**Robotic lawn mower for small gardens**

**Who and why**
- Owners of lawns up to 700 m² who want the grass kept short without mowing.
- Clippings stay on the lawn. A buried signal wire marks its edge.

**Performance**
- Runs 2 hours on a charge, at a rated average draw of 60 W.
- Cuts at least 160 mm wide.
- Owner sets the cutting height without tools, from 30 mm or lower to 60 mm or higher.
- Climbs 40% slopes.

**Size and handling**
- Fits our dock's shelter: 470 mm long, 320 mm wide, 250 mm high.
- At most 8 kg, carried with one hand.

**Dock (existing)**
- Charges a 25.9 V nominal lithium pack at 29.4 V, up to 3 A.
- Two sprung pads, 46 mm between centres, meet the mower under its nose, 64 mm above the ground.

**Environment and safety**
- Lives outdoors all season in sun, rain and wet grass. Sealed to IPX5, because owners hose it down.
- EN 50636-2-107: manual stop, and sensing of lift, tilt and obstacles.
- Blade at rest within 2 s of a stop or a lift.
- An obstacle anywhere across the front registers at 40 N or less.

**Business**
- 15,000 a year.
- Works cost: €250 or less.
- We make moulded plastic and small metal components, with our own toolroom. Our moulds have straight-moving slides, but no unscrewing or collapsing cores.
- Assembly is by hand at benches. Motors, cells and electronic components are bought.

**Design reasoning**

**What the garden asks of the wheels**

I start with the slope. I take 7.1 kg as the working mass, which leaves room under 8 kg. On 40% the weight pulls back with 7.1 × 9.81 × 0.371 = 26 N, and long grass adds perhaps 0.15 of the weight, 10 N. On a wheel of 65 mm radius that is 36 × 0.065 / 2 = 1.2 N·m each. A 26 W brushless motor gives 0.058 N·m at 4,260 rpm. Through 71:1 at 75% efficiency it gives 3.1 N·m, so I rate the drive at 3 N·m with 4.9 at peak. At 60 rpm the mower moves at 0.41 m/s.

Two driven rear wheels steer by their difference in speed, and two free casters carry the nose. Four driven wheels would grip better, but they need two more gearmotors, and the cost aim rules that out. I keep the weight back instead: with the battery just ahead of the axle I estimate two thirds on the driven tyres. They then need a friction of about 26 / 43 = 0.6 on the slope, and up to 36 / 43 = 0.8 with the grass's drag, so the tyres get deep lugs.

A worm gearbox would hold the stopped mower on a hill. At 50% efficiency, though, level driving takes 4.3 / 0.5 = 8.6 W instead of 5.7 W. The pack stores 25.9 V × 5 Ah = 130 Wh and the run needs 120 Wh, so those 3 W would eat most of the spare. I choose in-line planetary units, though they let the mower creep. Each reaches 82 mm inward from its flange, so both fit on one axis with 20 mm between their backs. The mower comes out 290 mm wide.

A 6900 bearing in a moulded flange takes the wheel's overhang of 19 mm, so the gearbox doesn't carry it alone. The rim is glass-filled nylon. A sintered steel hexagon drives it, and its spigot reaches through the rim, so the wheel nut clamps steel on steel.

**One blade, and a height thread that the moulds can make**

A disc with small swinging knives is gentler on impact, but it needs several wearing pieces. I take a four-armed star, blanked from spring strip and ground on both edges of each arm. It sweeps 180 mm. The motor drives it directly at 4,000 rpm, rated 0.15 N·m. That is 63 W, so everyday grass must ask less than the rating if the average is to stay at 60 W.

For the height, a motorised lift costs another motor and gearbox for a setting that changes a few times a season. I put the blade motor in a cup that screws up and down in a fixed drum, turned by hand from below. One turn gives 45 mm, from 25 to 70 mm, and the motor's cable never winds up by more than that turn.

A female thread of that lead, moulded in the drum, would need an unscrewing core. Three acetal inserts, each drawn straight off its core, carry the thread instead. So steep a thread can creep down. When the blade brakes, the motor's reaction (7.3 A × 0.05 N·m/A) and the unit's weight ask 0.43 N·m, so three leaf springs click in every 60°, or 7.5 mm. Their holding torque is still to be worked out.

The cup is filled PBT, because nylon would swell in its guide over wet grass. Its barrel is turned after moulding, since a parting line would cut the wiper that keeps rain out of the tub. The drum ends 162 mm above the lawn. With lid, keypad and stop button above it, the mower is 223 mm high.

Round the blade stands a shield of 105 mm radius, with a gap of 12.5 mm to the cutting circle. Outside that, at the front and sides, comes a combed guard, which lets grass in and is meant to keep feet out; the standard's foot test has to prove it. Both are filled polypropylene.

**A front that feels obstacles**

A floating outer shell senses touch from all sides, but it is a second large moulding over a closed chassis. I let the front beam move instead; it carries the casters too.

If the beam were fixed rigidly to two sliding rods, a hit 140 mm off centre would cock it. With 57 mm between bush centres and a friction of 0.2, drag would take 2 × 0.2 × 140 / 57 = 98% of the push, and it would jam at 0.204. So the beam is pinned to both rods, through a hole on one side and a slot on the other. It swings 2.75° and pushes one rod straight back.

The two springs give 17 N at the switching point, 2 mm back. The mower arrives with ½ × 7.1 × 0.41² = 0.6 J, and rubber buffers take it over the last 2 mm of the 5 mm stroke.

Magnets in the rods hold Hall switches on, so a lost magnet reads as a bump. The stop button works the same way. When the mower is lifted, the caster stems drop 8 mm and take their magnets away from two more switches.

**Water, sun and the inside**

The shells are ASA, which stands sunlight. At 15,000 a year every shell is worth a mould. The tub's mould has side and front slides for the motor collars and rod tubes. A sponge cord of 4 mm, squeezed by 31%, seals the lid, and O-rings seal the screws that pass through sealed walls. A membrane vents the tub.

The dock's voltage fixes seven cells in series; I use two in parallel. The main board lies over the wheel motors and the battery. The beam's lead plugs into an M12 connector on the tub's front, and the blade motor's lead has slack for the lift.

**Putting it together**

The tub takes its wipers, bushes and rods first, then the drive units. Each gearmotor's shaft is pushed in while a tube backs the bearing's inner ring, and the axle seal follows afterwards. The height adjuster is built upside down, closed by its guide ring and lowered in. Battery, board, beam and lid follow, then guard, blade and wheels.

For service the lid comes off with only the drive wheels removed, at the lowest cut. The battery lies under the main board, so changing it is a dealer's job.

**Check against the brief**

- Run time: 130 Wh / 60 W = 2.2 h from a new, full pack, so not yet shown: the charging diode, cut-off voltage and ageing must leave 120 Wh. That and the average draw, with the brakes held off, are to be tested; if it falls short, the pack needs cells of higher capacity in the same size.
- Cutting width: met, 180 mm for 160. Height: met, 25 to 70 mm for 30 to 60.
- Lawn of 700 m²: 0.18 × 0.41 × 7,200 s sweeps 530 m² a charge, overlaps included. Coverage and wire pickup are to be tested.
- 40% slope: torque met, 1.2 of 3 N·m. Grip on wet grass is to be tested; if the tyres slip, they need deeper lugs or more of the weight.
- Size: met as it drives in and parks, 420 × 290 × 223 mm. Missed in width as it backs out: the casters turn round, and one can swing out to 173 mm from the middle, past the shelter's 160 mm. With pivots 108 mm out, the casters' trail and radius together must shrink from 65 mm to under 160 − 108 = 52 mm, less whatever the mower may stand off-centre in the dock; the smaller wheels have to be tried on rough ground. Mass: met as drawn, 7.1 kg; the brakes must stay within the 0.9 kg left. The carrying hook is 120 mm wide, room for one hand; its strength under 7.1 × 9.81 = 70 N has to be worked out.
- Dock: met. Contacts lie 46 mm apart and 64 mm up, for 29.4 V and 3 A.
- IPX5, weathering and EN 50636-2-107: to be tested. Tilt is left to a sensor on the 3.3 V supply.
- Blade stop: I estimate 1.85 s, which is close to 2 s. To be timed; if it runs over, the brake resistor must be smaller.
- Bump at 40 N: to be tested. The beam spans the mower's full 290 mm; one of 252 mm would leave the outer 19 mm on each side to the drive wheels, which feel nothing. The springs take 17 N, and bush friction adds about 15 N with the casters swung forward, before the wipers' drag. If that exceeds the 8 N left, the springs must be softer.
- Works cost: not costed, so the €250 stays open until every part is priced. Two driven wheels, the hand-set height and the moving beam serve it.
- Volume and tooling: moulded shells suit 15,000 a year, and no mould needs an unscrewing or collapsing core.

One weak spot I can't accept: there is no holding brake. Stopped on a steep slope, the shorted motors let the mower creep; switched off, I expect it to hold only to about 30%, so on 40% it could run down into someone. Each wheel motor needs a brake that holds without power, and the pair must draw less than the 3 W that ruled out the worm. That, and their room beside the leads in the 20 mm between the motors, has to be worked out.

Two smaller weak spots stay open: if very heavy grass keeps the blade motor at its peak current, its driver overheats, so the processor must ease the blade, at a limit I have yet to set. The rear rod bushes may press loosely into the tub at the edge of tolerance; the springs keep them on their flanges, but the mould's core pins must be fitted for a firm press.

I haven't yet drawn the brakes or the smaller casters into the model that follows, and I won't release it without both.

design.py (build123d, millimetres) builds the pieces and their assembly, and ends with product, the parts list, where each made piece names the folder of its shop programs. Its other words: bodies: what moves as one, the first standing still; joins: how the copies of a body hold; joints: a tree, each at 0 in the pose drawn; stops: copies that meet at the end of a range; loops: pins that close a linkage; couples: gears, screws, belts and cables; rolls: how it runs on the floor; springs: their two ends; cables: drawn only; order: each copy with the way it comes from, and how far; show: about six seconds of the product at work; along: threaded on before the wire is fixed; bends: pressed aside as the other moves; yearly: how many are made in a year; spec: the ratings, loads, sizes and flows of such a product; drives: what moves each axis. Part 1 of 3:

FILE: design.py
"""Compact robotic lawn mower. x runs forward from the drive axle, y to the left, z up from the lawn."""

from functools import cache
from math import atan, copysign, cos, degrees, radians, sin, tan

from build123d import *


# ---- Mouldings and their screws
WALL = 3
DRAFT = tan(radians(0.7))
LAND = 2.8  # a press seat is straight for the length of its land
STRETCH, LEAD_IN = 0.025, 2  # a tyre is stretched onto its rim behind a mouth of the rim's size
BOSS, PILOT, CLEAR = 7.5, 2.9, 3.9  # for 3.5 mm thread-forming screws with a T15 socket
RING_SEAT, RING_DEPTH = 6.6, 0.75  # for the O-ring 4 x 1 round each screw that passes a sealed wall

# ---- Drive wheels
AXLE_Z = 65
TYRE_Y, TYRE_W, LUG_ROWS, LUG_PHASE = 89, 54, 16, 7.5
EDGE_LUG_W, CROWN_LUG_AT = 8.5, 18.5
CROWN_R, SHOULDER_R, RIM_R, RIM_LIP_R, RIM_KEYS = 57, 48.5, 42, 44.5, 8
CAP_R, CAP_WELL_R, CAP_WELL_DEPTH, CAP_FLOOR = 22, 19.3, 11, 2.7
BARB_Z, SNAP_W = -CAP_WELL_DEPTH - CAP_FLOOR - 0.7, 7.6
WELL_Z = TYRE_W - CAP_WELL_DEPTH
HUB_AF, HUB_SPIGOT, HUB_Y = 17, 12, 113
HUB_L = TYRE_Y + WELL_Z - HUB_Y
JOURNAL_D, SHAFT_D, SHAFT_FLAT, SHAFT_THREAD_Y, SHAFT_END_Y = 10, 8, 3, 131.5, 141.5
GEAR_D, GEAR_L, MOTOR_L, GEAR_PCD, GEAR_PILOT, GEAR_RATIO = 42, 44, 38, 35, 25, 71
FLANGE_Y, FLANGE_T, FLANGE_SCREW = 92, 4, 22
BEARING_SEAT, BEARING_Z0, BEARING_Z1 = 21.96, 2, 8  # for a 6900, bored after moulding

# ---- Tub. A plan is the left half of an outline, as corners (x, y, radius)
TUB_PLAN = [(-40, 84, 6), (-13, 111, 6), (78, 106, 14), (120, 79, 12), (214, 79, 6), (242, 64, 6)]
TUB_LEAN = tan(radians(1))
RIM_Z, FLOOR_Z, TROUGH_Z, ARCH_R, ARCH_Y = 156.5, 93, 37, 72, 77
INSIDE_Z = FLOOR_Z + WALL
TUB_SIDE = [(-50, 190), (-50, 78), (-27, TROUGH_Z, 8), (29, TROUGH_Z, 8), (31, FLOOR_Z, 3), (270, FLOOR_Z), (270, 190)]
POSTS = [([(206, 74), (208, 97, 6), (235.5, 95.5, 6), (238.5, 60)], 107), ([(-38.6, 76), (-44.6, 116.6, 6), (-17, 114.6, 4), (-9, 100)], 136)]
LUG_PLAN, LUG_TOP = [(88, 72), (112, 87.5, 35), (142, 87.5, 35), (166, 69.9)], 117
FRONT_X, FRONT_SEAT_X = 242, 238.1
CREASE_Z, CREASE, CREASE_X = (111, 115), 0.6, (40, 207)
INLET_Z, VENT_AT = 122, (222, 0)

# ---- Lid, top cover and keypad, in a frame that leans forward from the tub's rim
RAKE = 1.7
LID = Pos(0, 0, RIM_Z) * Rot(0, RAKE, 0)
LID_PLAN = [(-48.5, 121.5, 8), (77, 115.5, 300), (240.5, 103, 7), (254.5, 55, 200), (261, 0, 200)]
PLINTH_PLAN = [(-47, 119.9, 7), (76, 113.9, 12), (110, 69, 10), (204, 67, 3), (208, 103.5, 4.5), (238.8, 101.2, 5.5), (252.9, 55, 200), (259.4, 0, 200)]
LID_WALL, SKIRT_Z, DECK_Z, PLINTH_Z, EAR_Z = 2.8, -7, 7, 22.5, -6
CORD_D, CORD_INSET, CORD_SQUEEZE, GROOVE_Z, TONGUE_W = 4, -1, 0.31, -5, 2.4
LID_SCREWS = [(-33, 106), (111, 100), (177.5, 92), (223, 84.5)]  # the front three lie over slots and holes of the guard
ROOF_LINE = [(-66, 13), (-47, 26.8), (-27, 38.3), (-9, 45.8), (9, 50.5), (30, 52.8), (72, 51.6), (113, 49), (157, 45.7), (200, 41.3), (236, 35.5), (270, 29), (305, 22.3)]
ROOF_PLAN = [(-62, 112, 8), (-47, 112, 1), (-47, 119.9, 4), (76, 113.9, 12), (110, 69, 10), (202, 67, 9), (208, 105.5, 8), (260.5, 102, 17), (273, 47.5, 2), (290, 32, 3), (297, 0, 60)]
ROOF_T, ROOF_EDGE, GRIP_Z, GRIP_Y = 3, 1.2, 31, 115
HOOK_X, HOOK_Y, HOOK_Z, HOOK_KNEE_Z = -70, 60, 16, 26  # the grip's downturned edge
COVER_SCREWS, COVER_BOSS = [(-30, 45), (20, 88), (222, 48)], 8.2
PROBE_X, PROBE_Y, PROBE_Z = -22, 9, 33.4
KEYPAD_PLAN, KEYPAD_WALL, KEYPAD_FOOT, KEYPAD_Z, FILM_T = [(91, 37, 11), (207, 37, 11)], 2.5, 23.9, 66, 0.125
KEYS, KEY_D, LAMP_X, FILM_INSET = [(116, 24), (139, 25)], 14, 119, 2
KEYPAD_SCREWS, KEYPAD_BOARD_Z = [(102, 11), (195, 24)], 50.9
STOP_X, STOP_R, STOP_Z, STOP_TRAVEL, STOP_GAP = 165.5, 22, 70.5, 3.5, 1
STOP_FLOOR_Z, STOP_FLOOR_T, STOP_FOOT_Z, STOP_UNDER_Z, STOP_STEM, STOP_TIP = 57, 2.3, 63.5, 68.3, 7.2, 40
STOP_SEAL_D, STOP_SEAL_Z, STOP_GUIDE_Z = 9.8, 44, 27  # stem and carrier are guided over 38, so that a push on the cap's edge does not jam it
STOP_LEAD_IN, STOP_LEAD_ANGLE, STOP_SOCKET = 1.5, 15, 2  # the stem's tip leads through its O-ring, and then lies in a socket of the carrier
CARRIER_Z, CARRIER_WEB_Z, STOP_MAGNET_Y, STOP_MAGNET_Z = STOP_GUIDE_Z - 2.5, 34, 14.5, KEYPAD_BOARD_Z - 1.2
DRAIN_X, DRAIN_W, DRAIN_Z, DRAIN_H = (STOP_X + STOP_R - 2, 199, 204), 6, 31, 4.5  # the well drains forward, under the roof
GASKET_T, GASKET_INSETS = 2, (-2, 3.5)
STOP_SPRING = {"wire": 1, "outer": 17, "active_coils": 3, "free_length": 22.5}  # 8 N at rest, 10.5 N pressed

# ---- Guard: its comb stands on the lower plan, and its shoulder rises to the upper one
GUARD_PLAN = [(20, 134.7, 0), (82, 131.3, 60), (120, 129, 60), (189.5, 125, 22), (228, 88, 20), (242, 60, 45), (264, 43, 14), (270, 0, 150)]  # hollowed where a caster swings past
GUARD_TOP_PLAN = [(20, 107, 0), (82, 105, 25), (122, 86, 40), (187, 82, 22), (208, 65, 14), (219, 52, 30), (235, 38, 14), (238, 0, 150)]
GUARD_WALL, GUARD_REAR_X, GUARD_TIP_Z, GUARD_ROOT_Z, GUARD_BAND_Z, GUARD_CREASE_Z, GUARD_Z = 2.6, 68, 30, 49, 61, 72, 101
GUARD_NOSE = [(235, GUARD_TIP_Z), (275, 37)]  # the fingers grow shorter toward the nose
GUARD_CHAMFER, GUARD_RISE = 4, [(0, 0), (0.3, 0.35), (0.62, 0.69), (1, 1)]
FINGER_W, FINGER_T, FINGER_EDGE, FINGERS = 6, 4.4, 1.2, 18
SLOT_W = 4.6
SLOTS = [
    [(80, 126), (86.5, 118), (98.5, 108.5), (113.5, 98)],
    [(99.5, 124), (113, 113), (125.5, 101), (137.5, 90)],
    [(117.5, 123), (131.5, 112.5), (145.5, 99.5), (162.5, 89.5)],
    [(136.5, 121.5), (153.5, 109.5), (169.5, 98.5), (183.5, 86.5)],
    [(160, 120), (177.5, 109.5), (191.5, 96), (200.5, 81.5)],
    [(184.5, 117), (198, 102.5), (209.5, 87), (215, 76)],
]
ACCESS_D = 8  # passes a screw's head
GUARD_SCREWS = [(131, 82.7, GUARD_Z), (235.5, 16, FLOOR_Z)]

# ---- Bumper beam and casters
BEAM_PLAN = [(311, 0, 80), (306, 30, 8), (296, 42, 8), (287, 76, 100), (270.4, 145, 6), (309.5, 145, 8), (322.5, 80, 300), (331, 39, 4), (341, 30, 4), (346, 0, 90)]
BEAM_Z, BEAM_SEAM_Z, BEAM_WALL, BEAM_LEAN = 101, 142, 3, 0.025
BEAM_TOP, BEAM_SLOPE, BEAM_CHAMFER, BEAM_EDGE, BEAM_GROOVE = (311, 0, 158.5), 6, 4.5, 1.8, 0.8
BEAM_DIP = [(280, 86), (335, 42), (360, 42)]
BEAM_STEP = [(37, 95), (39, 106), (47, 110.5), (150, 115.5), (150, 95)]
CHIN_PLAN, CHIN_FOOT_PLAN, CHIN_Z = [(314.3, 38, 3), (330, 38, 3), (339, 29.5, 3), (344.2, 0, 90)], [(315, 31.5, 3), (331, 31.5, 1.5), (335.5, 28.5, 3), (340.2, 0, 90)], 70
BEAM_SCREWS, BEAM_POST_Z = [(304, -71), (304, 71), (329, 0)], 138
BEAM_DRAINS = [(322, 12), (303, 81), (297, 119)]
BEAM_LOCATORS = [(284, 104), (314.5, 100), (295.5, 58), (323, 58)]  # ribs that set the cap on the body
PAD_Y, PAD_Z0, PAD_Z1, PAD_T, PAD_LEAN, PAD_CHAMFER, PEG_Y, PEG_Z, PEG_D = 28.5, 96, 129, 4, 0.04, 2, 16, 114, 5
CONTACT_Y, CONTACT_W, CONTACT_T, CONTACT_SCREW_Z = 23, 7, 1.2, 78
CHIN_SEATS, SLEEVE_D, LEAD_SLOT_W = (315.2, 318.2), 5, 6
CONTACT_PATH = [(CHIN_SEATS[0] - CONTACT_T / 2, 83), (CHIN_SEATS[0] - CONTACT_T / 2, 64.6, 4.6), (342, 64.6, 10.6), (342, 82, 1.8), (338.3, 82)]
# Each rod slides by itself and the beam is pinned to both, so that it swings when one end is hit
ROD_Y, ROD_Z, ROD_D, ROD_TAIL_D, ROD_X0, ROD_X1, ROD_GUIDE_X = 52, 116, 10, 8, 199, 320, 213.5
BUMP, BUMP_TRIP, BUFFER_D, BUFFER_T, BUFFER_SQUEEZE = 5, 2, 22, 8, 2
PIVOT_X, PIVOT_D, PIVOT_L, PIVOT_FLOAT, ROD_FLAT_X, ROD_SWAY = 311, 6, 12, 0.7, 301, 1.6
BUSH_D, BUSH_L, BUSH_FLANGE, BUSH_FLANGE_D, ROD_BUSH_D, ROD_WIPER_D = 12, 9, 1.2, 15.5, 14, 16
ROD_CLIPS, ROD_WASHER_T, ROD_FLAT_Z = (FRONT_SEAT_X - 1, 289), 2, BEAM_Z - 0.1 + PIVOT_L
BUFFER_X = ROD_CLIPS[1] - ROD_WASHER_T - BUFFER_T
ROD_SHOULDER_X, ROD_BOSS_X = ROD_GUIDE_X + BUSH_FLANGE + BUMP + 2, BUFFER_X - BUMP + BUFFER_SQUEEZE
ROD_WIPER_X = ROD_BOSS_X - 4
ROD_BUSH_X = ROD_WIPER_X - BUSH_FLANGE
YAW = round(degrees(atan(BUMP / (2 * ROD_Y))), 2)
MAGNET, MAGNET_POCKET = (6, 3), 6.1  # the pocket leaves room for the glue
BUMPER_SPRING = {"wire": 0.9, "outer": 13.5, "active_coils": 7, "free_length": 41}  # 7.6 N at rest, 8.4 N at the switch
CASTER_X, CASTER_Y, CASTER_R, CASTER_W, TRAIL = 303, 108, 39, 35, 26
CASTER_RIM_R, CASTER_LIP_R, CASTER_SIPES, CASTER_WEB, CASTER_DOME = 30, 32.3, 18, 2.5, 2.5
CASTER_HUB_Z, CASTER_WAIST_Z = 2, 13
STEM_D, STEM_BEND, STEM_GROOVE, STEM_CLIP_T = 8, 9, 7, 0.9
STEM_TOP_Z, STEM_DROP = 147, 8  # a stem drops when the mower is lifted, and takes its magnet from the lift switch
STEM_PATH = [(0, 0, STEM_TOP_Z), (0, 0, 81), (2, -28, 65), (-TRAIL, -28, CASTER_R), (-TRAIL, 11, CASTER_R)]
STEM_BOSS_Z, STEM_SEAT_Z0, STEM_SEAT_Z1 = 87, 91.5, 133
STEM_WAIST_Z = (STEM_SEAT_Z0 + STEM_SEAT_Z1) / 2
STEM_CLIPS = (STEM_SEAT_Z0 - BUSH_FLANGE - STEM_CLIP_T, STEM_SEAT_Z1 + BUSH_FLANGE + STEM_DROP)
AXLE_CLIPS = (CASTER_HUB_Z - BUSH_FLANGE - STEM_CLIP_T - 0.1, CASTER_W - CAP_WELL_DEPTH + BUSH_FLANGE + 0.1)
LIFT_Z, LIFT_T, LIFT_SCREW, LIFT_PEG, LIFT_END = STEM_TOP_Z + 2, 3, 18, 11.5, 23  # the last three inward from the stem
LIFT_WELL_Z = LIFT_Z - 12

# ---- Cutting unit, drawn at its lowest
BLADE_X, BLADE_T, BLADE_Z, CUT_Z = 140, 1.5, 30, 25
BLADE_TIP, BLADE_WAIST, BLADE_KNEE, BLADE_DROP, BLADE_BEND, BEVEL = (89.5, 9), (27, 27, 18), 46, 20, 6, 25
BLADE_FOOT = BLADE_KNEE + (BLADE_Z - CUT_Z) / tan(radians(BLADE_DROP))
BLADE_PATH = [(0, BLADE_Z + BLADE_T / 2), (BLADE_KNEE, BLADE_Z + BLADE_T / 2, BLADE_BEND + BLADE_T / 2), (BLADE_FOOT, CUT_Z + BLADE_T / 2, BLADE_BEND + BLADE_T / 2), (100, CUT_Z + BLADE_T / 2)]
BLADE_PILOT, BLADE_SCREW_R, BLADE_EDGE_X = 16, 19.5, 64
HUB_R, HUB_FLANGE_Z, HUB_TOP_Z, HUB_SKIRT, HUB_SKIRT_Z, KEY = 24, 38, 40.5, (12.5, 14.7), 42.8, 2
SHIELD_R, SHIELD_WALL, SHIELD_TIP_Z, SHIELD_ROOT_Z, SHIELD_EDGE_Z, SHIELD_FINGERS = 105, 2.5, 20, 33, 36.5, 36
CUP_R, BARREL_R, CUP_Z0, CUP_Z1, NECK_D, NECK_Z = 31, 30, 46, 114, 23.5, 41.5
WIPER_D, WIPER_W, COLLAR_R, COLLAR_Z = 68, 5, 36.5, 99.6  # seat of a wiper 60 x 68 x 5 in the tub's floor
CUTTER_D, CUTTER_L, CUTTER_PILOT, CUTTER_SCREW_R = 52, 50, 22, 20
LEAD, STARTS, THREAD_Z, CREST_R = 45, 6, 107.3, 34.5
INSERT_R0, INSERT_R1, INSERT_SPAN, TENON_SPAN, TENON_L = 35, 37.5, 26, 14, 2.5
DRUM_Z0, DRUM_Z1, DRUM_R, DRUM_EAR_R, DRUM_EAR_Z = 102.6, CUP_Z1 + LEAD, 38.3, 47, 107
DRUM_FLARE = 0.7  # the bore's draft, toward its mouth
LEAF_T, LEAF_H, LEAF_PATH = 0.25, DRUM_Z1 - DRUM_Z0 - 0.2, [(2.7, -18), (3.4, -5.5, 1.35), (0, 0, 1.35), (3.4, 5.5, 1.35), (2.7, 18)]
LEAF_X, LEAF_LEAN = 31.75, 0.8  # a leaf's ends lie on the drum's drafted wall, and its nose presses between two lugs at every height

# ---- Battery and boards
CELLS, PACK_X, PACK_L, PACK_W, PACK_H, PACK_Z = 7, 61, 68, 132, 38, 98
FOAM, FOAM_X, STRAP_X, STRAP_Y, STRAP_Z, STRAP_T, STRAP_W = (16, 120, 3), (43, 80), 54, 79, 138, 2.5, 18
STRAP_L, BOARD_T = 2 * STRAP_Y + 14, 1.6
NOTCH_X, MOTOR_LEAD_Y = 0, 18
MAIN_PLAN, MAIN_Z, MAIN_SCREWS = [(NOTCH_X, 37, 3), (-28, 37, 3), (-28, 85, 5), (58, 85, 5)], 147, [(-19, 79), (36, 79)]
SENSOR_PLAN, SENSOR_Z, SENSOR_SCREWS = [(183.5, 70, 2), (204.5, 70, 2)], 106, [(194, 36)]
KEY_BOARD_PLAN = [(95, 33, 8), (203, 33, 8), (203, 7.8, 2), (STOP_X - 8.5, 7.8, 5)]  # slotted for the button's guide and drain


# ---- Sketch helpers
def both(half):
    """A whole outline from its left half."""
    return half + [(c[0], -c[1], *c[2:]) for c in reversed(half) if c[1]]


def pairs(spots):
    """Each place on the right and on the left."""
    return [(s[0], side * s[1], *s[2:]) for s in spots for side in (-1, 1)]


def bent(points, radii, closed=False):
    """Lines through the points, with an arc at each corner."""
    edges, last, first, n = [], None, None, len(points)
    for k, (point, radius) in enumerate(zip(points, radii)):
        start = end = point
        if radius and (closed or 0 < k < n - 1):
            a, b = (point - points[k - 1]).normalized(), (points[(k + 1) % n] - point).normalized()
            half = radians(a.get_angle(b)) / 2
            start, end = point - a * radius * tan(half), point + b * radius * tan(half)
            arc = Edge.make_three_point_arc(start, point + (b - a).normalized() * radius * (1 / cos(half) - 1), end)
        if last is None:
            first = start
        else:
            edges.append(Edge.make_line(last, start))
        if start is not end:
            edges.append(arc)
        last = end
    return Wire(edges + [Edge.make_line(last, first)] * closed)


def contour(corners, inset=0.0, z=0.0, plane=Plane.XY):
    """A face through corners (u, v[, radius]) at height z on the plane, its edges moved in by inset."""
    flat = [Vector(c[0], c[1], z) for c in corners]
    sense = copysign(1, sum(a.cross(b).Z for a, b in zip(flat, flat[1:] + flat[:1])))
    points, radii = [], []
    for k, corner in enumerate(corners):
        a, b = (flat[k] - flat[k - 1]).normalized(), (flat[(k + 1) % len(flat)] - flat[k]).normalized()
        points.append(plane.from_local_coords(flat[k] + Vector(-a.Y - b.Y, a.X + b.X) * (sense * inset / (1 + a.dot(b)))))
        radii.append(max(corner[2] - inset * copysign(1, sense * a.cross(b).Z), 0.5) if corner[2:] and corner[2] else 0)
    return Face(bent(points, radii, closed=True))


def tiers(corners, *levels, plane=Plane.XY):
    """Sections of one outline at levels (z, inset), for a ruled loft."""
    return [contour(corners, inset, z, plane) for z, inset in levels]


def stack(corners, *levels, plane=Plane.XY):
    return Solid.make_loft([face.outer_wire() for face in tiers(corners, *levels, plane=plane)], ruled=True)


def profile(*corners):
    """A half section (r, z[, radius]), to be revolved about z."""
    return contour(corners, plane=Plane.XZ)


def seat(d, z0, z1, way=-1):
    """Corners of a round seat that is d across at z0 and for its land, and then narrows (way -1) or widens (1) toward z1."""
    return [(d / 2, z0), (d / 2, z0 + copysign(LAND, z1 - z0)), (d / 2 + way * DRAFT * (abs(z1 - z0) - LAND), z1)]


def post(d, z0, z1, draft=DRAFT):
    """A round boss or core pin, d across at its tip z1 and growing toward its root z0."""
    return Solid.revolve(profile((0, z0), (d / 2 + abs(z1 - z0) * draft, z0), (d / 2, z1), (0, z1)), 360, Axis.Z)


def pin(d, z0, z1):
    return Solid.make_cylinder(d / 2, abs(z1 - z0), Plane.XY.offset(min(z0, z1)))


def stadium(d, float_y):
    """A round of d that is drawn out along y by float_y each way."""
    return oblong(-d / 2, d / 2, -d / 2 - float_y, d / 2 + float_y, d / 2 - 0.05)


def pilot(mouth, floor):
    """The cored hole for a thread-forming screw."""
    return post(PILOT - 2 * DRAFT * abs(floor - mouth), mouth, floor)


def oblong(x0, x1, y0, y1, radius=0):
    return [(x0, y0, radius), (x1, y0, radius), (x1, y1, radius), (x0, y1, radius)]


def ring_seat(z, way):
    """The recess for a screw's O-ring, sunk up (1) or down (-1) from the face at z."""
    return pin(RING_SEAT, z - way, z + way * RING_DEPTH)


def rib(x0, x1, y0, y1, z0, z1):
    """A drafted rib with these sizes at its tip z1."""
    return stack(oblong(x0, x1, y0, y1), (z0, -abs(z1 - z0) * tan(radians(0.55))), (z1, 0))


def sector(corners, span):
    """A half section swung by span to each side of +x."""
    return Solid.revolve(profile(*corners), 2 * span, Axis.Z).rotate(Axis.Z, -span)


def strip(path, thickness, plane=Plane.XY):
    """The section of a bent strip whose middle runs through path (u, v[, radius])."""
    points, sides = [Vector(c[0], c[1]) for c in path], []
    ways = [(b - a).normalized() for a, b in zip(points, points[1:])]
    for shift in (thickness / 2, -thickness / 2):
        side = []
        for corner, point, a, b in zip(path, points, ways[:1] + ways, ways + ways[-1:]):
            at = point + Vector(-a.Y - b.Y, a.X + b.X) * (shift / (1 + a.dot(b)))
            side.append((at.X, at.Y, corner[2] - shift * copysign(1, a.cross(b).Z) if corner[2:] else 0))
        sides.append(side)
    return contour(sides[0] + sides[1][::-1], plane=plane)


def polar(radius, angle):
    return radius * cos(radians(angle)), radius * sin(radians(angle))


def turns(count, start=0.0):
    return [Rot(0, 0, start + k * 360 / count) for k in range(count)]


def z_at(z):
    return Pos(0, 0, z)


def upward(x, y, z):
    """The place of a screw that goes in from below."""
    return Pos(x, y, z) * Rot(180, 0, 0)


def forward(x, y, z):
    """A frame whose z points forward."""
    return Pos(x, y, z) * Rot(0, 90, 0)


def outward(side, x, y, z):
    """A frame at y on the right (-1) or left (1) whose z points away from the middle."""
    return Pos(x, side * y, z) * Rot(-90 * side, 0, 0)


def below_rim(z):
    """All that lies under the height z of the lid's frame."""
    return LID * Solid.make_box(500, 400, 200, Plane.XY.shift_origin((-120, -200, 0)).offset(z - 200))


SIDES = (-1, 1)
RAIN_DISH = oblong(PROBE_X - 20, PROBE_X + 6, -PROBE_Y - 6, PROBE_Y + 6, 5.5)
DRUM_SCREWS = [(BLADE_X + x, y) for x, y in (polar(DRUM_EAR_R, 45 + 90 * k) for k in range(4))]
SHIELD_ACCESS = [(x + (LID * Pos(0, 0, SHIELD_EDGE_Z - RIM_Z)).position.X - BLADE_X, y) for x, y in pairs(LID_SCREWS[2:3])]
RING_SCREWS = [(0, side * DRUM_EAR_R) for side in SIDES]
FLANGE_SCREWS = [(u * FLANGE_SCREW, v * FLANGE_SCREW) for u in SIDES for v in SIDES]


# ---- Chassis
@cache
def wheel_arch(side, wall=0.0, deeper=0.0):
    """The room for a drive wheel, drafted for the side slide."""
    r = ARCH_R + wall
    corners = [(-90, 0), (r, 0), (r, AXLE_Z + r, r), (-90, AXLE_Z + r)]
    arch = stack(corners, (-side * 70, 0), (-side * 130, -1.2), plane=Plane.XZ)
    return arch.split(Plane((0, side * (ARCH_Y - wall - deeper), AXLE_Z + ARCH_R), z_dir=(0, side, -TUB_LEAN)))


@cache
def tub_body(wall=0.0):
    """The tub's outside, or with wall the room in it."""
    with BuildPart() as body:
        loft(tiers(both(TUB_PLAN), *[(z, wall + (RIM_Z - z) * TUB_LEAN) for z in (30, 175)]), ruled=True)
        extrude(contour(TUB_SIDE, wall, plane=Plane.XZ), 150, both=True, mode=Mode.INTERSECT)
        add([wheel_arch(side, wall) for side in SIDES], mode=Mode.SUBTRACT)
    return body.part


@cache
def tub_fittings():
    """Bosses and ribs on the tub's floor."""
    rear, front = PACK_X - PACK_L / 2 - 0.6, PACK_X + PACK_L / 2 + 0.3
    with BuildPart() as inside:
        for spots, top in ((MAIN_SCREWS, MAIN_Z), ([(STRAP_X, STRAP_Y)], STRAP_Z), (SENSOR_SCREWS, SENSOR_Z), ([GUARD_SCREWS[1][:2]], 106)):
            with Locations(*pairs(spots)):
                add(post(BOSS, FLOOR_Z, top))
        with Locations(*DRUM_SCREWS):
            add(post(BOSS, FLOOR_Z, DRUM_EAR_Z))
        with Locations((BLADE_X, 0)):
            add(post(2 * COLLAR_R, FLOOR_Z, COLLAR_Z))
        add([rib(9, rear, -0.6, 0.6, TROUGH_Z, MAIN_Z), rib(rear, 34, -0.7, 0.7, TROUGH_Z, INSIDE_Z)])
        for side in SIDES:
            with Locations((0, side * 45)):
                add([rib(23.5, rear, -0.7, 0.7, TROUGH_Z, 110), rib(rear, 34, -0.7, 0.7, TROUGH_Z, INSIDE_Z), rib(front, front + 7, -0.9, 0.9, FLOOR_Z, 110)])
                add(rib(-42, -23.5, -0.6, 0.6, TROUGH_Z, MAIN_Z))
            add(rib(42, 43.8, side * (PACK_W / 2 + 0.5), side * 77, FLOOR_Z, 112))
            for x, y in ((ROD_GUIDE_X - 7.8, 79), (ROD_GUIDE_X - 2.4, ROD_Y + 10)):
                add(rib(x, x + 2.2, side * (ROD_Y - 10), side * y, FLOOR_Z, ROD_Z + 10))
            add(forward(0, side * ROD_Y, ROD_Z) * pin(16, ROD_GUIDE_X - 1, ROD_GUIDE_X))  # flat seat for the bush's flange
            add(rib(187, 201, side * 60, side * 61.6, FLOOR_Z, SENSOR_Z))
        add(tub_body(WALL / 2), mode=Mode.INTERSECT)
    return inside.part


def motor_bore(side):
    return outward(side, 0, 0, AXLE_Z) * post(GEAR_D + 0.3, FLANGE_Y + 1, 70)


def inlet_hole():
    return forward(0, 0, INLET_Z) * post(12.2, 250, 235)


def rod_bore(side):
    """Seats of a bumper rod's wiper, front bush and rear bush."""
    section = profile((0, 200), (BUSH_D / 2, 200), (BUSH_D / 2, 225), *seat(ROD_BUSH_D, ROD_BUSH_X, 230)[::-1], (ROD_WIPER_D / 2, ROD_BUSH_X), *seat(ROD_WIPER_D, ROD_WIPER_X, ROD_BOSS_X + 2, 1)[1:], (0, ROD_BOSS_X + 2))
    return forward(0, side * ROD_Y, ROD_Z) * Solid.revolve(section, 360, Axis.Z)


@cache
def make_tub():
    plan = both(TUB_PLAN)
    with BuildPart() as collar:
        add(post(51, 72, FLANGE_Y))
        with Locations(*FLANGE_SCREWS):
            add(post(BOSS, 72, FLANGE_Y))
        with Locations(*turns(4, 45)):
            add(rib(24, 29, -1, 1, 72, FLANGE_Y - 1))
    with BuildPart() as gusset:
        loft([contour(oblong(-reach, -9, -half, half), z=x) for x, reach, half in ((FRONT_X - 2, 27, 1.1), (ROD_BUSH_X, 11.3, 0.7))], ruled=True)
    with BuildPart() as tub:
        add(tub_body() & below_rim(GROOVE_Z))
        with Locations(LID):
            add(stack(plan, (-9.5, 0.8), (-7, -4.9), (EAR_Z, -5), (0, -4.65)))
        flank = stack(plan, *((z, (RIM_Z - z) * TUB_LEAN - out) for z, out in zip((*CREASE_Z, RIM_Z), (-CREASE / 2, CREASE, CREASE)))) & stack(oblong(*CREASE_X, -130, 130), (FLOOR_Z, 0), (RIM_Z, -1))
        outside = [forward(0, 0, INLET_Z) * post(21, FRONT_X - 2, FRONT_X), (flank & below_rim(EAR_Z - 1)).cut(*map(wheel_arch, SIDES))]
        for side in SIDES:
            # Ears and corner posts for the lid's screws
            outside += [LID * stack(oblong(x - 6.5, x + 6.5, side * 72, side * (y + 4.8), 4.4), (EAR_Z - WALL, 0.2), (EAR_Z, 0)) for x, y in LID_SCREWS[1:3]]
            for half, foot in POSTS:
                corner, lean = [(x, side * y, *r) for x, y, *r in half], (RIM_Z - foot) * DRAFT
                pocket = stack(corner, (foot - 1, WALL - lean), (RIM_Z, WALL)) & below_rim(EAR_Z - WALL)
                outside.append((stack(corner, (foot, lean), (RIM_Z, 0)) & below_rim(EAR_Z)) - pocket - wheel_arch(side))
            # Lug for the guard's screw, cored from below
            lug, (x, y, z) = [(u, side * v, *r) for u, v, *r in LUG_PLAN], GUARD_SCREWS[0]
            outside.append(stack(lug, (z, 0.2), (LUG_TOP - 2.5, 0), (LUG_TOP, 2.5)) - stack(lug, (z - 1, 2.2), (LUG_TOP - WALL, 2.5)))
            outside += [Pos(x, side * y) * part for part in (post(6.6, LUG_TOP - 2.5, z), rib(-0.8, 0.8, -side * 6, 0, LUG_TOP - 2.5, z))]
            # Collar and bosses for the motor flange, braced tube for the bumper rod
            outside += [outward(side, 0, 0, AXLE_Z) * collar.part, forward(0, side * ROD_Y, ROD_Z) * post(21.8, FRONT_X - 2, ROD_BOSS_X)]
            outside += [forward(0, side * ROD_Y, ROD_Z) * Rot(0, 0, angle) * gusset.part for angle in (0, side * 90)]
        add(outside)
        add(tub_body(WALL), mode=Mode.SUBTRACT)
        add([tub_fittings(), *(forward(0, y, z) * pin(d, FRONT_SEAT_X, FRONT_SEAT_X + 2) for y, z, d in ((-ROD_Y, ROD_Z, 19), (ROD_Y, ROD_Z, 19), (0, INLET_Z, 21)))])
        groove = stack(plan, (GROOVE_Z, CORD_INSET - 1.9), (1, CORD_INSET - 2.25)) - stack(plan, (GROOVE_Z, CORD_INSET + 1.9), (1, CORD_INSET + 2.25))
        holes = [LID * groove, inlet_hole(), Pos(VENT_AT) * pin(5, 90, 100), *map(rod_bore, SIDES), *map(motor_bore, SIDES)]
        wiper_seat = profile((0, 90), (BARREL_R + 1.5, 90), (BARREL_R + 1.5, COLLAR_Z - WIPER_W), *seat(WIPER_D, COLLAR_Z - WIPER_W, COLLAR_Z - 0.5, 1), (WIPER_D / 2 + 0.4, COLLAR_Z), (0, COLLAR_Z))
        holes += [Pos(BLADE_X, 0) * Solid.revolve(wiper_seat, 360, Axis.Z)]
        holes += [LID * Pos(spot) * pin(CLEAR, EAR_Z - 4, EAR_Z + 1) for spot in pairs(LID_SCREWS)]
        holes += [Pos(x, y) * pilot(z - 1, z + (13 if z > FLOOR_Z else 11)) for x, y, z in pairs(GUARD_SCREWS)]
        holes += [Pos(spot) * pilot(MAIN_Z + 1, MAIN_Z - (8.6 if spot[0] < 0 else 16)) for spot in pairs(MAIN_SCREWS)]
        holes += [Pos(spot) * pilot(STRAP_Z + 1, STRAP_Z - 19.5) for spot in pairs([(STRAP_X, STRAP_Y)])]
        holes += [Pos(spot) * pilot(DRUM_EAR_Z + 1, FLOOR_Z + 2) for spot in pairs(SENSOR_SCREWS) + DRUM_SCREWS]
        holes += [outward(side, 0, 0, AXLE_Z) * Pos(spot) * pilot(FLANGE_Y + 1, 77) for side in SIDES for spot in FLANGE_SCREWS]
        add(holes, mode=Mode.SUBTRACT)
    return tub.part


@cache
def make_lid_seal():
    with BuildPart() as cord:
        path = contour(both(TUB_PLAN), CORD_INSET, GROOVE_Z + CORD_D / 2).outer_wire()
        with BuildSketch(Plane(path @ 0, z_dir=path % 0)):
            Circle(CORD_D / 2)
        sweep(path=path)
    return cord.part


@cache
def lid_body(wall=0.0):
    with BuildPart() as body:
        loft(tiers(both(LID_PLAN), (SKIRT_Z - wall, wall), (DECK_Z - wall, wall + 0.25)), ruled=True)
        if not wall:
            fillet(body.edges().group_by(Axis.Z)[-1], 1.1)
        loft(tiers(both(PLINTH_PLAN), (DECK_Z - wall - 2, wall), (PLINTH_Z - wall, wall + 0.3)), ruled=True)
        if not wall:
            fillet(body.edges().group_by(Axis.Z)[-1], 1)
        with Locations(*pairs(KEYPAD_SCREWS)):
            add(post(12.6 - 1.7 * wall, PLINTH_Z - wall - 1, KEYPAD_BOARD_Z - wall))
    return body.part


@cache
def make_lid():
    plan, tip = both(TUB_PLAN), GROOVE_Z + (1 - CORD_SQUEEZE) * CORD_D
    with BuildPart() as hanging:
        loft(tiers(plan, (tip, CORD_INSET - TONGUE_W / 2), (PLINTH_Z, CORD_INSET - TONGUE_W / 2 - 0.25)), ruled=True)
        loft(tiers(plan, (tip, CORD_INSET + TONGUE_W / 2), (PLINTH_Z, CORD_INSET + TONGUE_W / 2 + 0.25)), ruled=True, mode=Mode.SUBTRACT)
        with Locations(*pairs(LID_SCREWS)):
            add(post(BOSS, PLINTH_Z, EAR_Z))
        add(lid_body(LID_WALL / 2), mode=Mode.INTERSECT)
    with BuildPart() as lid:
        add(lid_body())
        add(lid_body(LID_WALL), mode=Mode.SUBTRACT)
        add(hanging.part)
        holes = [Pos(x, y) * pilot(EAR_Z - 1, (DECK_Z if 80 < x < 200 else PLINTH_Z) - 2) for x, y in pairs(LID_SCREWS)]
        holes += [Pos(spot) * pin(CLEAR, 15, 60) for spot in pairs(COVER_SCREWS + KEYPAD_SCREWS)]
        holes += [Pos(spot) * pin(3.3, 15, 30) for spot in pairs([(PROBE_X, PROBE_Y)])]
        holes += [Pos(spot) * ring_seat(PLINTH_Z, -1) for spot in pairs(COVER_SCREWS + [(PROBE_X, PROBE_Y)])]
        add(holes, mode=Mode.SUBTRACT)
        extrude(contour(oblong(114, 180, -22, 22, 8), z=15), 15, dir=(0, 0, 1), mode=Mode.SUBTRACT)  # way for the keypad's lead
    return lid.part


@cache
def under_roof(drop=0.0):
    """All under the top cover's roof, lowered by drop; the roof runs out level at the rear as a carrying grip."""
    with BuildPart() as body:
        with BuildSketch(Plane.XZ):
            with BuildLine():
                roof = Spline(*[(x, z - drop) for x, z in ROOF_LINE])
                Polyline(roof @ 1, ((roof @ 1).X, -10), ((roof @ 0).X, -10), roof @ 0)
            make_face()
        extrude(amount=140, both=True)
        loft(tiers(oblong(HOOK_X - 10, -20, -GRIP_Y, GRIP_Y), (0, 0.8 * drop - 1), (GRIP_Z - drop, 0.8 * drop)), ruled=True)
    return body.part


def grip_hook(wall=0.0):
    """The edge behind which the fingers hook, with a cheek at each end; or with wall the room in it."""
    edge = ROOF_PLAN[0][0]
    side = [(edge + 8 + 2 * wall, HOOK_Z - 2 * wall), (HOOK_X + 0.15 + 1.1 * wall, HOOK_Z - 2 * wall), (HOOK_X + 1.2 * wall, HOOK_KNEE_Z - 0.6 * wall), (edge + 0.5, GRIP_Z - ROOF_EDGE / 2 - 0.9 * wall),
            (edge + 8.2 + 2 * wall, GRIP_Z - ROOF_EDGE / 2 - 0.9 * wall)]
    return stack(side, (-70, 0), (70, 0), plane=Plane.XZ) & stack(oblong(-90, 0, -HOOK_Y, HOOK_Y), (0, 0.4 + 0.6 * wall), (GRIP_Z, wall))


@cache
def make_top_cover():
    with BuildPart() as hanging:
        loft(tiers(both(PLINTH_PLAN), (PLINTH_Z, 1.4), (56, 1.0)), ruled=True)
        loft(tiers(both(PLINTH_PLAN), (PLINTH_Z, 3.4), (56, 3.8)), ruled=True, mode=Mode.SUBTRACT)
        with Locations(*pairs(COVER_SCREWS + [(PROBE_X, PROBE_Y)])):
            add(post(COVER_BOSS, 56, PLINTH_Z))
        loft(tiers(RAIN_DISH, (PROBE_Z - 2.5, -2.3), (56, -2.7)), ruled=True)
        add(under_roof(ROOF_T / 2), mode=Mode.INTERSECT)
        add(rib(250, 265, -DRAIN_W, DRAIN_W, PLINTH_Z - 1, PLINTH_Z + 2.5), mode=Mode.SUBTRACT)  # lets the water out from under the roof
    with BuildPart() as cover:
        extrude(contour(both(ROOF_PLAN)), 60, dir=(0, 0, 1))
        add(under_roof(), mode=Mode.INTERSECT)
        extrude(contour(both(KEYPAD_PLAN), -0.8), 60, dir=(0, 0, 1), mode=Mode.SUBTRACT)
        fillet(cover.edges().filter_by(lambda edge: all((edge @ t).Z > PLINTH_Z and (edge @ t).X > -20 for t in (0, 1)) and not (edge % 0.5).Z > 0.9), ROOF_EDGE)
        add(under_roof(ROOF_T), mode=Mode.SUBTRACT)
        add([hanging.part, grip_hook() - grip_hook(ROOF_T)])
        loft(tiers(RAIN_DISH, (PROBE_Z, 0), (56, -0.4)), ruled=True, mode=Mode.SUBTRACT)  # rain dish, open to the rear so that it drains
        with Locations(*pairs([(PROBE_X, PROBE_Y)])):
            add(pin(3.3, 20, 40), mode=Mode.SUBTRACT)
        add([Pos(spot) * pilot(PLINTH_Z - 1, 56) & under_roof(2.2) for spot in pairs(COVER_SCREWS)], mode=Mode.SUBTRACT)
    return cover.part


def drain_chute(wall=0.0):
    """The way down from the stop button's well, or with wall the trough round it."""
    top, foot, front = DRAIN_X
    levels = ((KEYPAD_Z + 1, top - 0.2), (STOP_FLOOR_Z, top), (DRAIN_Z, foot))
    sections = [contour(oblong(x, front + (z - DRAIN_Z) * DRAFT, -DRAIN_W / 2, DRAIN_W / 2), -0.85 * wall - (z - DRAIN_Z) * DRAFT * 0.8, z - wall * (z < KEYPAD_Z)) for z, x in levels]
    return Solid.make_loft([section.outer_wire() for section in sections], ruled=True)


def drain_window():
    return stack(oblong(0.3 - DRAIN_W / 2, DRAIN_W / 2 - 0.3, DRAIN_Z, DRAIN_Z + DRAIN_H), (DRAIN_X[2] - 1, 0), (215, -0.2), plane=Plane.YZ)


@cache
def keypad_body(wall=0.0):
    with BuildPart() as body:
        loft(tiers(both(KEYPAD_PLAN), (KEYPAD_FOOT - wall, wall - 0.6), (KEYPAD_Z - wall, wall)), ruled=True)
        if not wall:
            fillet(body.edges().group_by(Axis.Z)[-1], 1.2)
        with Locations((STOP_X, 0)):
            add(post(2 * (STOP_R + STOP_GAP) + 1.8 * wall, KEYPAD_Z + 1, STOP_FLOOR_Z - wall * STOP_FLOOR_T / KEYPAD_WALL), mode=Mode.SUBTRACT)
        add(drain_chute(wall), mode=Mode.SUBTRACT)
    return body.part


@cache
def make_keypad_housing():
    board_top = KEYPAD_BOARD_Z + BOARD_T
    with BuildPart() as housing:
        add(keypad_body())
        add(keypad_body(KEYPAD_WALL), mode=Mode.SUBTRACT)
        with Locations(*pairs(KEYPAD_SCREWS)):
            add(post(BOSS, KEYPAD_Z - 1, board_top))
            add(pilot(board_top - 1, KEYPAD_Z - 2.3), mode=Mode.SUBTRACT)
        with Locations((STOP_X, 0)):
            add([post(13.4, STOP_FLOOR_Z - 1, STOP_UNDER_Z - STOP_TRAVEL), post(13.4, STOP_FLOOR_Z - 1, STOP_GUIDE_Z)])
            add([post(STOP_STEM + 0.2, 67, STOP_SEAL_Z - 1), post(STOP_SEAL_D, STOP_GUIDE_Z - 1, STOP_SEAL_Z)], mode=Mode.SUBTRACT)
            add(rib(-1.3, 1.3, -8, 8, STOP_GUIDE_Z - 1, CARRIER_WEB_Z + 0.5), mode=Mode.SUBTRACT)  # keys the magnet carrier
        add(drain_window(), mode=Mode.SUBTRACT)
        with Locations(*pairs(KEYS)):
            add(pin(KEY_D, 60, 70), mode=Mode.SUBTRACT)  # the film flexes here onto a key switch
        with Locations((LAMP_X, 0)):
            add(pin(6, 60, 70), mode=Mode.SUBTRACT)  # lamp window
        extrude(contour(both(KEYPAD_PLAN), FILM_INSET - 0.2, KEYPAD_Z - FILM_T), 1, dir=(0, 0, 1), mode=Mode.SUBTRACT)
    return housing.part


@cache
def make_keypad_film():
    with BuildPart() as film:
        extrude(contour(both(KEYPAD_PLAN), FILM_INSET), FILM_T, dir=(0, 0, 1))
        with Locations((STOP_X, 0)):
            Cylinder(STOP_R + STOP_GAP + 0.3, 4, mode=Mode.SUBTRACT)
    return film.part


@cache
def make_keypad_gasket():
    with BuildPart() as gasket:
        extrude(contour(both(KEYPAD_PLAN), GASKET_INSETS[0]), GASKET_T, dir=(0, 0, 1))
        extrude(contour(both(KEYPAD_PLAN), GASKET_INSETS[1]), GASKET_T, dir=(0, 0, 1), mode=Mode.SUBTRACT)
    return gasket.part


@cache
def make_stop_cap():
    shoulder, root = STOP_TIP + STOP_LEAD_IN, STOP_UNDER_Z + 1
    shoulder_r, root_r = ((STOP_STEM - 0.1) / 2 + (z - STOP_TIP) * tan(radians(0.6)) for z in (shoulder, root))
    tip_r = shoulder_r - STOP_LEAD_IN * tan(radians(STOP_LEAD_ANGLE))
    with BuildPart() as cap:
        revolve(profile((0, STOP_Z + 0.3), (STOP_R - 0.1, STOP_Z - 0.2, 2.5), (STOP_R, STOP_FOOT_Z), (STOP_R - 1.9, STOP_FOOT_Z), (STOP_R - 2, STOP_UNDER_Z, 0.8), (0, STOP_UNDER_Z)), Axis.Z)
        revolve(profile((0, STOP_TIP), (tip_r, STOP_TIP), (shoulder_r, shoulder, 2), (root_r, root), (0, root)), Axis.Z)  # stem, with a rounded lead-in for the O-ring
        fillet(cap.edges().sort_by(Axis.Z)[0], 0.3)
        add(pilot(STOP_TIP - 1, STOP_UNDER_Z), mode=Mode.SUBTRACT)
    return cap.part


@cache
def make_magnet_carrier():
    """On the dry end of the stop button's stem; it holds two magnets up under the keypad board."""
    pocket, rim = STOP_MAGNET_Z - MAGNET[1], STOP_TIP + STOP_SOCKET
    with BuildPart() as carrier:
        add([post(13, CARRIER_Z, STOP_GUIDE_Z), post(STOP_SEAL_D - 0.2, CARRIER_Z, rim), rib(-1, 1, -STOP_MAGNET_Y, STOP_MAGNET_Y, CARRIER_Z, CARRIER_WEB_Z)])
        add(post(CLEAR - 0.2, CARRIER_Z - 1, STOP_TIP + 1), mode=Mode.SUBTRACT)
        add(post(STOP_STEM + 0.1, rim, STOP_TIP), mode=Mode.SUBTRACT)  # the socket's rim keeps the O-ring off the stem's lead-in
        with Locations(*pairs([(0, STOP_MAGNET_Y)])):
            add(post(MAGNET[0] + 2.8, CARRIER_Z, STOP_MAGNET_Z))
            add([pin(MAGNET[0] + 0.05, pocket, STOP_MAGNET_Z), post(5, CARRIER_Z - 1, pocket - 2)], mode=Mode.SUBTRACT)
    return carrier.part


@cache
def guard_body(wall=0.0):
    """The guard above its comb, or with wall the room under it."""
    def level(t, z):
        corners = [(a[0] + (b[0] - a[0]) * t, a[1] + (b[1] - a[1]) * t, a[2] + (b[2] - a[2]) * t + GUARD_CHAMFER * (1 - t) * bool(a[2])) for a, b in zip(GUARD_PLAN, GUARD_TOP_PLAN)]
        return contour(both(corners), GUARD_CHAMFER * (1 - t) + wall * (0.8 - 0.5 * t), z - wall * (0.65 + 0.35 * t))

    shoulder = [level(t, GUARD_CREASE_Z + (GUARD_Z - GUARD_CREASE_Z) * rise) for t, rise in GUARD_RISE]
    with BuildPart() as body:
        loft([contour(both(GUARD_PLAN), wall * FINGER_T / GUARD_WALL, GUARD_BAND_Z), shoulder[0]], ruled=True)
        loft(shoulder)
    return body.part


def slot(points):
    """A square-ended slot through the guard's shoulder, along a curve through the points."""
    line = Edge.make_spline([Vector(x, y, GUARD_BAND_Z + 1) for x, y in points])
    spots = [(line @ (k / 6), line % (k / 6) * (SLOT_W / 2)) for k in range(7)]
    left, right = ([at + Vector(-way.Y, way.X) * side for at, way in spots] for side in SIDES)
    ends = [Edge.make_line(left[k], right[k]) for k in (0, -1)]
    return Solid.extrude(Face(Wire([Edge.make_spline(left), ends[1], Edge.make_spline(right), ends[0]])), (0, 0, 50))


def guard_windows():
    """The slots, and a hole on each side through which a driver reaches the corner post."""
    return [slot([(x, side * y) for x, y in points]) for points in SLOTS for side in SIDES] + [Pos(spot) * post(ACCESS_D, 112, GUARD_BAND_Z) for spot in pairs(LID_SCREWS[3:])]


def guard_opening():
    """The room of the tub, which the guard's shoulder runs up against."""
    return stack(both(TUB_PLAN), (FLOOR_Z, 0.7), (GUARD_Z + 10, 0.3))


def finger_gaps():
    """The gaps of the comb, evenly spaced from one rear end round the nose to the other; they flare toward the outside."""
    corners = both([(GUARD_REAR_X, 132, 0), *GUARD_PLAN[3:]])
    line, count = bent([Vector(c[:2]) for c in corners], [c[2] for c in corners]), 2 * FINGERS - 1
    pitch = (line.length - FINGER_W) / count
    half = (pitch - FINGER_W) / 2
    gap = [(-half - 0.5, GUARD_TIP_Z - 3), (half + 0.5, GUARD_TIP_Z - 3), (half, GUARD_ROOT_Z, 2), (-half, GUARD_ROOT_Z, 2)]
    for k in range(count):
        s = (FINGER_W + half + k * pitch) / line.length
        at, way = line @ s, line % s
        yield stack(gap, (-7, 0), (-FINGER_EDGE, 0), (FINGER_EDGE, -1.5 * FINGER_EDGE), plane=Plane(at, x_dir=-way, z_dir=(-way.Y, way.X, 0)))

@cache
def make_guard():
    plan = both(GUARD_PLAN)
    with BuildPart() as guard:
        loft(tiers(plan, (GUARD_TIP_Z, 0.35), (GUARD_BAND_Z, 0)), ruled=True)
        loft(tiers(plan, (GUARD_TIP_Z, FINGER_T - 0.35), (GUARD_BAND_Z, FINGER_T)), ruled=True, mode=Mode.SUBTRACT)
        add(list(finger_gaps()), mode=Mode.SUBTRACT)
        extrude(contour([*GUARD_NOSE, (GUARD_NOSE[1][0], 20), (GUARD_NOSE[0][0], 20)], plane=Plane.XZ), 100, both=True, mode=Mode.SUBTRACT)
        add(guard_body() - guard_body(GUARD_WALL))
        add(guard_opening(), mode=Mode.SUBTRACT)
        loft(tiers(oblong(0, GUARD_REAR_X, -150, 150), (20, -0.5), (GUARD_BAND_Z, 0), (GUARD_CREASE_Z, 0.2), (110, 3)), ruled=True, mode=Mode.SUBTRACT)
        add([(Pos(spot) * Solid.extrude(contour(oblong(-6, 11, -6, 6, 3), z=-GUARD_WALL), (0, 0, 8)) & guard_body(GUARD_WALL / 3)) - guard_opening() for spot in pairs(GUARD_SCREWS[1:])])
        holes = [Pos(spot) * hole for spot in pairs(GUARD_SCREWS) for hole in (pin(CLEAR, -5, 3), post(7, -8, -GUARD_WALL))]
        holes += [Pos(spot) * post(ACCESS_D, GUARD_TIP_Z - 1, GUARD_BAND_Z) for spot in pairs(LID_SCREWS[3:])]
        add(holes + guard_windows(), mode=Mode.SUBTRACT)
    return guard.part


# ---- Bumper beam
def beam_inset(z):
    return (BEAM_SEAM_Z - z) * BEAM_LEAN


@cache
def beam_body(wall=0.0):
    with BuildPart() as body:
        loft(tiers(both(BEAM_PLAN), *[(z, wall + beam_inset(z)) for z in (BEAM_Z + wall, BEAM_SEAM_Z + wall)]), ruled=True)
        if not wall:
            fillet(body.edges().group_by(Axis.Z)[0], BEAM_EDGE)
        loft([contour(both(CHIN_FOOT_PLAN), wall, CHIN_Z + wall), contour(both(CHIN_PLAN), wall, BEAM_Z + wall + 0.5)], ruled=True)
    return body.part


def beam_wells(wall=0.0):
    """Screw wells under the beam, or with wall the towers round them."""
    return [Pos(x, y) * post(7.6 + 1.6 * wall, CHIN_Z - 1 if y == 0 else BEAM_Z - 1, BEAM_POST_Z - BEAM_WALL + wall) for x, y in BEAM_SCREWS]


def beam_cross_holes():
    """Those from the rear, in which the rods sway and the contacts' sleeves lie, and those from the front, for the pad's pegs."""
    rear = [forward(0, side * ROD_Y, ROD_Z) * stack(stadium(ROD_D + 0.2, ROD_SWAY), (265, 0), (ROD_FLAT_X + 1, 0)) for side in SIDES]
    rear += [forward(0, side * CONTACT_Y, CONTACT_SCREW_Z) * pin(SLEEVE_D + 0.1, 265, CHIN_SEATS[1] + 2) for side in SIDES]
    return rear, [forward(0, side * PEG_Y, PEG_Z) * pin(PEG_D - 0.3, 335, 355) for side in SIDES]


def lead_slot():
    """The beam's lead is laid in from the seam, with its plug, terminals and switches on it."""
    half = LEAD_SLOT_W / 2
    return stack([(-half, INLET_Z - half, 2.5), (half, INLET_Z - half, 2.5), (half + 0.4, BEAM_SEAM_Z + 1), (-half - 0.4, BEAM_SEAM_Z + 1)], (305, 0), (317, 0), plane=Plane.YZ)


def beam_boss(d, foot):
    return Solid.revolve(profile((0, BEAM_Z + 1), (d / 2 + 0.2, BEAM_Z + 1), (d / 2, foot, 0.8), (0, foot)), 360, Axis.Z)


@cache
def make_beam_body():
    with BuildPart() as step:
        for side in SIDES:
            extrude(contour([(side * y, z) for y, z in BEAM_STEP], z=305, plane=Plane.YZ), 40, dir=(1, 0, 0))
        loft(tiers(both(BEAM_PLAN), *[(z, beam_inset(z) + 0.7) for z in (90, 120)]), ruled=True, mode=Mode.SUBTRACT)
        extrude(contour(oblong(300, 350, -150, 150), z=BEAM_Z - 0.1), 20, dir=(0, 0, 1), mode=Mode.INTERSECT)
    with BuildPart() as towers:
        add(beam_wells(BEAM_WALL))
        for side in SIDES:
            with Locations((CASTER_X, side * CASTER_Y)):
                add([post(16.6, BEAM_Z, STEM_SEAT_Z1), rib(7, 14, -1.1, 1.1, BEAM_Z, STEM_SEAT_Z1 - 3), rib(-24, -7, -0.9, 0.9, BEAM_Z, STEM_SEAT_Z1 - 3)])
            with Locations((PIVOT_X, side * ROD_Y)):  # a rod's flat lies on this
                add([post(PIVOT_D + 6.5, BEAM_Z, ROD_FLAT_Z - 0.1), rib(-20, 20, -0.9, 0.9, BEAM_Z, ROD_Z - ROD_D / 2 - 1)])
            add(rib(285, 330, side * BEAM_SCREWS[1][1] - 0.8, side * BEAM_SCREWS[1][1] + 0.8, BEAM_Z, 132))
        add(beam_body(BEAM_WALL / 2), mode=Mode.INTERSECT)
    with BuildPart() as beam:
        add(beam_body())
        add(step.part, mode=Mode.SUBTRACT)
        add(beam_body(BEAM_WALL), mode=Mode.SUBTRACT)
        add(towers.part)
        for side in SIDES:
            with Locations((CASTER_X, side * (CASTER_Y - LIFT_SCREW))):  # hollow post, rib and peg for a lift switch
                peg = side * (LIFT_SCREW - LIFT_PEG)
                add([post(BOSS + 1.3, BEAM_Z + 1, LIFT_Z), rib(-1.2, 1.2, 0, peg + side * 1.5, BEAM_Z + 1, LIFT_Z), Pos(0, peg) * post(2.2, LIFT_Z - 1, LIFT_Z + LIFT_T - 0.5)])
                add(rib(-1.2, 1.2, peg, side * (LIFT_SCREW - 7), BEAM_Z + 1, STEM_SEAT_Z1 - 0.5))
                add([pilot(LIFT_Z + 1, LIFT_WELL_Z), post(5.4, BEAM_Z - 1, LIFT_WELL_Z)], mode=Mode.SUBTRACT)
            with Locations((CASTER_X, side * CASTER_Y)):
                add(beam_boss(19.4, STEM_BOSS_Z))
                seats = profile((0, 80), (8.15, 80), (8, STEM_SEAT_Z0), *seat(BUSH_D, STEM_SEAT_Z0, STEM_WAIST_Z), *seat(BUSH_D, STEM_SEAT_Z1, STEM_WAIST_Z)[1::-1], (0, STEM_SEAT_Z1))
                add(Solid.revolve(seats, 360, Axis.Z), mode=Mode.SUBTRACT)
            with Locations((PIVOT_X, side * ROD_Y)):  # the right pivot is a hole, the left a slot
                add(beam_boss(20, 84))
                pivot = pin(PIVOT_D + 0.2, 100, ROD_Z) if side < 0 else stack(stadium(PIVOT_D + 0.2, PIVOT_FLOAT), (100, -0.07), (ROD_Z, 0.07))
                add([post(15.4, 83, BEAM_Z), pivot], mode=Mode.SUBTRACT)
            with Locations((0, side * CONTACT_Y)):  # flat seats for a charge contact and its terminal
                add(rib(316, CHIN_SEATS[1] - 0.05, -4.2, 4.2, CHIN_Z + 2, CONTACT_SCREW_Z + 4.2))
                add(rib(310, CHIN_SEATS[0] - 0.05, -3.7, 3.7, CHIN_Z - 1, CONTACT_SCREW_Z + 5.5), mode=Mode.SUBTRACT)
        add(beam_wells() + [Pos(spot) * pin(3, CHIN_Z - 1, BEAM_Z + 5) for spot in pairs(BEAM_DRAINS)], mode=Mode.SUBTRACT)
        add([Pos(spot) * pin(CLEAR, 130, 145) for spot in BEAM_SCREWS] + sum(beam_cross_holes(), [lead_slot()]), mode=Mode.SUBTRACT)
    return beam.part


@cache
def beam_cap_body(wall=0.0):
    plan, top = both(BEAM_PLAN), Plane(Pos(BEAM_TOP) * Rot(0, BEAM_SLOPE, 0) * Pos(0.5 - BEAM_TOP[0], 0, 0))
    sections = [contour(plan, wall, BEAM_SEAM_Z - wall), contour(plan, wall + 0.4, -BEAM_CHAMFER - wall * 0.4, top), contour(plan, wall * 0.5 + 3.6, -wall * 1.15, top)]
    with BuildPart() as body:
        loft(sections, ruled=True)
        if not wall:
            loft(tiers(both(BEAM_DIP), (-1, 3), (1, -3), plane=top), ruled=True, mode=Mode.SUBTRACT)
    return body.part


@cache
def make_beam_cap():
    plan = both(BEAM_PLAN)
    with BuildPart() as bosses:
        with Locations(*BEAM_SCREWS):
            add(post(BOSS, 165, BEAM_POST_Z))
        for x, y in pairs(BEAM_LOCATORS):
            add(rib(x - 5, x + 5, y - 0.8, y + 0.8, 165, BEAM_SEAM_Z - 3))
        above = beam_cap_body(BEAM_WALL / 2).split(Plane.XY.offset(BEAM_SEAM_Z))
        add(above + stack(plan, (130, BEAM_WALL + 0.55), (BEAM_SEAM_Z, BEAM_WALL + 0.15)), mode=Mode.INTERSECT)
    with BuildPart() as cap:
        add(beam_cap_body())
        add(beam_cap_body(BEAM_WALL), mode=Mode.SUBTRACT)
        add(bosses.part)
        groove = [(z, -2) for z in (BEAM_SEAM_Z - 1, BEAM_SEAM_Z + BEAM_GROOVE)]
        add(stack(plan, *groove) - stack(plan, *((z, BEAM_GROOVE) for z, _ in groove)), mode=Mode.SUBTRACT)
        add([Pos(spot) * pilot(BEAM_POST_Z - 1, 165) & (beam_cap_body(BEAM_WALL) + stack(plan, (130, 4), (BEAM_SEAM_Z, 4))) for spot in BEAM_SCREWS], mode=Mode.SUBTRACT)
    return cap.part


def nose(out, lean=0.0):
    """The beam's nose, moved out by so much at the pad's top, and further toward its foot."""
    return stack(both([(310, 45), (338.5, 45), (346, 0, 90)]), *[(z, beam_inset(z) - out - lean * (PAD_Z1 - z)) for z in (75, 150)])


@cache
def make_nose_pad():
    with BuildPart() as pad:
        loft(tiers(oblong(-PAD_Y, PAD_Y, PAD_Z0, PAD_Z1, 3), (338, -0.3), (351, 0.6), plane=Plane.YZ), ruled=True)
        add(nose(PAD_T, PAD_LEAN), mode=Mode.INTERSECT)
        chamfer(pad.edges().filter_by(lambda edge: min((edge @ 0).X, (edge @ 1).X) > 340 and (abs((edge @ 0.5).Y) > PAD_Y - 3 or not PAD_Z0 + 3 < (edge @ 0.5).Z < PAD_Z1 - 3)), PAD_CHAMFER)
        add(nose(0), mode=Mode.SUBTRACT)
        with Locations(*[forward(0, side * PEG_Y, PEG_Z) for side in SIDES]):
            add(Solid.revolve(profile((0, 335), (PEG_D / 2 - 0.8, 335), (PEG_D / 2 + 0.35, 338.3), (PEG_D / 2, 339), (PEG_D / 2, 344.5), (0, 344.5)), 360, Axis.Z))  # barbed peg
    return pad.part


@cache
def make_charge_contact():
    with BuildPart() as contact:
        extrude(strip(CONTACT_PATH, CONTACT_T, Plane.XZ), CONTACT_W / 2, both=True)
        add(forward(0, 0, CONTACT_SCREW_Z) * pin(3.2, 310, 318), mode=Mode.SUBTRACT)
    return contact.part


@cache
def make_bumper_rod():
    r, tail = ROD_D / 2, ROD_TAIL_D / 2
    grooves = [corner for x in ROD_CLIPS for corner in ((r, x - 0.025), (tail, x - 0.025), (tail, x + 1.025), (r, x + 1.025))]
    with BuildPart() as rod:
        revolve(profile((0, ROD_X0 + MAGNET[1]), (MAGNET_POCKET / 2, ROD_X0 + MAGNET[1]), (MAGNET_POCKET / 2, ROD_X0), (tail - 0.5, ROD_X0), (tail, ROD_X0 + 0.5), (tail, ROD_SHOULDER_X), (r - 0.4, ROD_SHOULDER_X),
                        (r, ROD_SHOULDER_X + 0.4), *grooves, (r, ROD_X1 - 0.8), (r - 0.8, ROD_X1), (0, ROD_X1)), Axis.Z)
        extrude(contour(oblong(ROD_Z - ROD_FLAT_Z, ROD_D, -r, r), z=ROD_FLAT_X), ROD_X1 - ROD_FLAT_X, dir=(0, 0, 1), mode=Mode.SUBTRACT)
        with Locations((0, 0, PIVOT_X)):
            Cylinder(2.5, 20, rotation=(0, 90, 0), mode=Mode.SUBTRACT)  # M5
    return rod.part


@cache
def make_buffer():
    """The rubber ring that ends a bumper rod's stroke on the mouth of its tube."""
    bore = ROD_D * (1 - STRETCH) / 2
    with BuildPart() as buffer:
        revolve(profile((bore, 0), (BUFFER_D / 2, 0), (BUFFER_D / 2 - 0.3, BUFFER_T), (ROD_D / 2 + 0.3, BUFFER_T), (bore - 0.05, BUFFER_T - 1)), Axis.Z)
    return buffer.part


def flanged_bush(bore, outside, length):
    r, out = bore / 2 + 0.1, outside / 2
    with BuildPart() as bush:
        revolve(profile((r + 0.5, BUSH_FLANGE), (BUSH_FLANGE_D / 2, BUSH_FLANGE), (BUSH_FLANGE_D / 2 - 0.05, 0), *seat(outside + 0.09, 0, 0.6 - length), (out - 0.4, -length), *seat(2 * r, -length, BUSH_FLANGE - 0.4, 1)), Axis.Z)
    return bush.part


@cache
def make_bush():
    return flanged_bush(STEM_D, BUSH_D, BUSH_L)


@cache
def make_rod_bush():
    return flanged_bush(ROD_D, ROD_BUSH_D, BUSH_L)
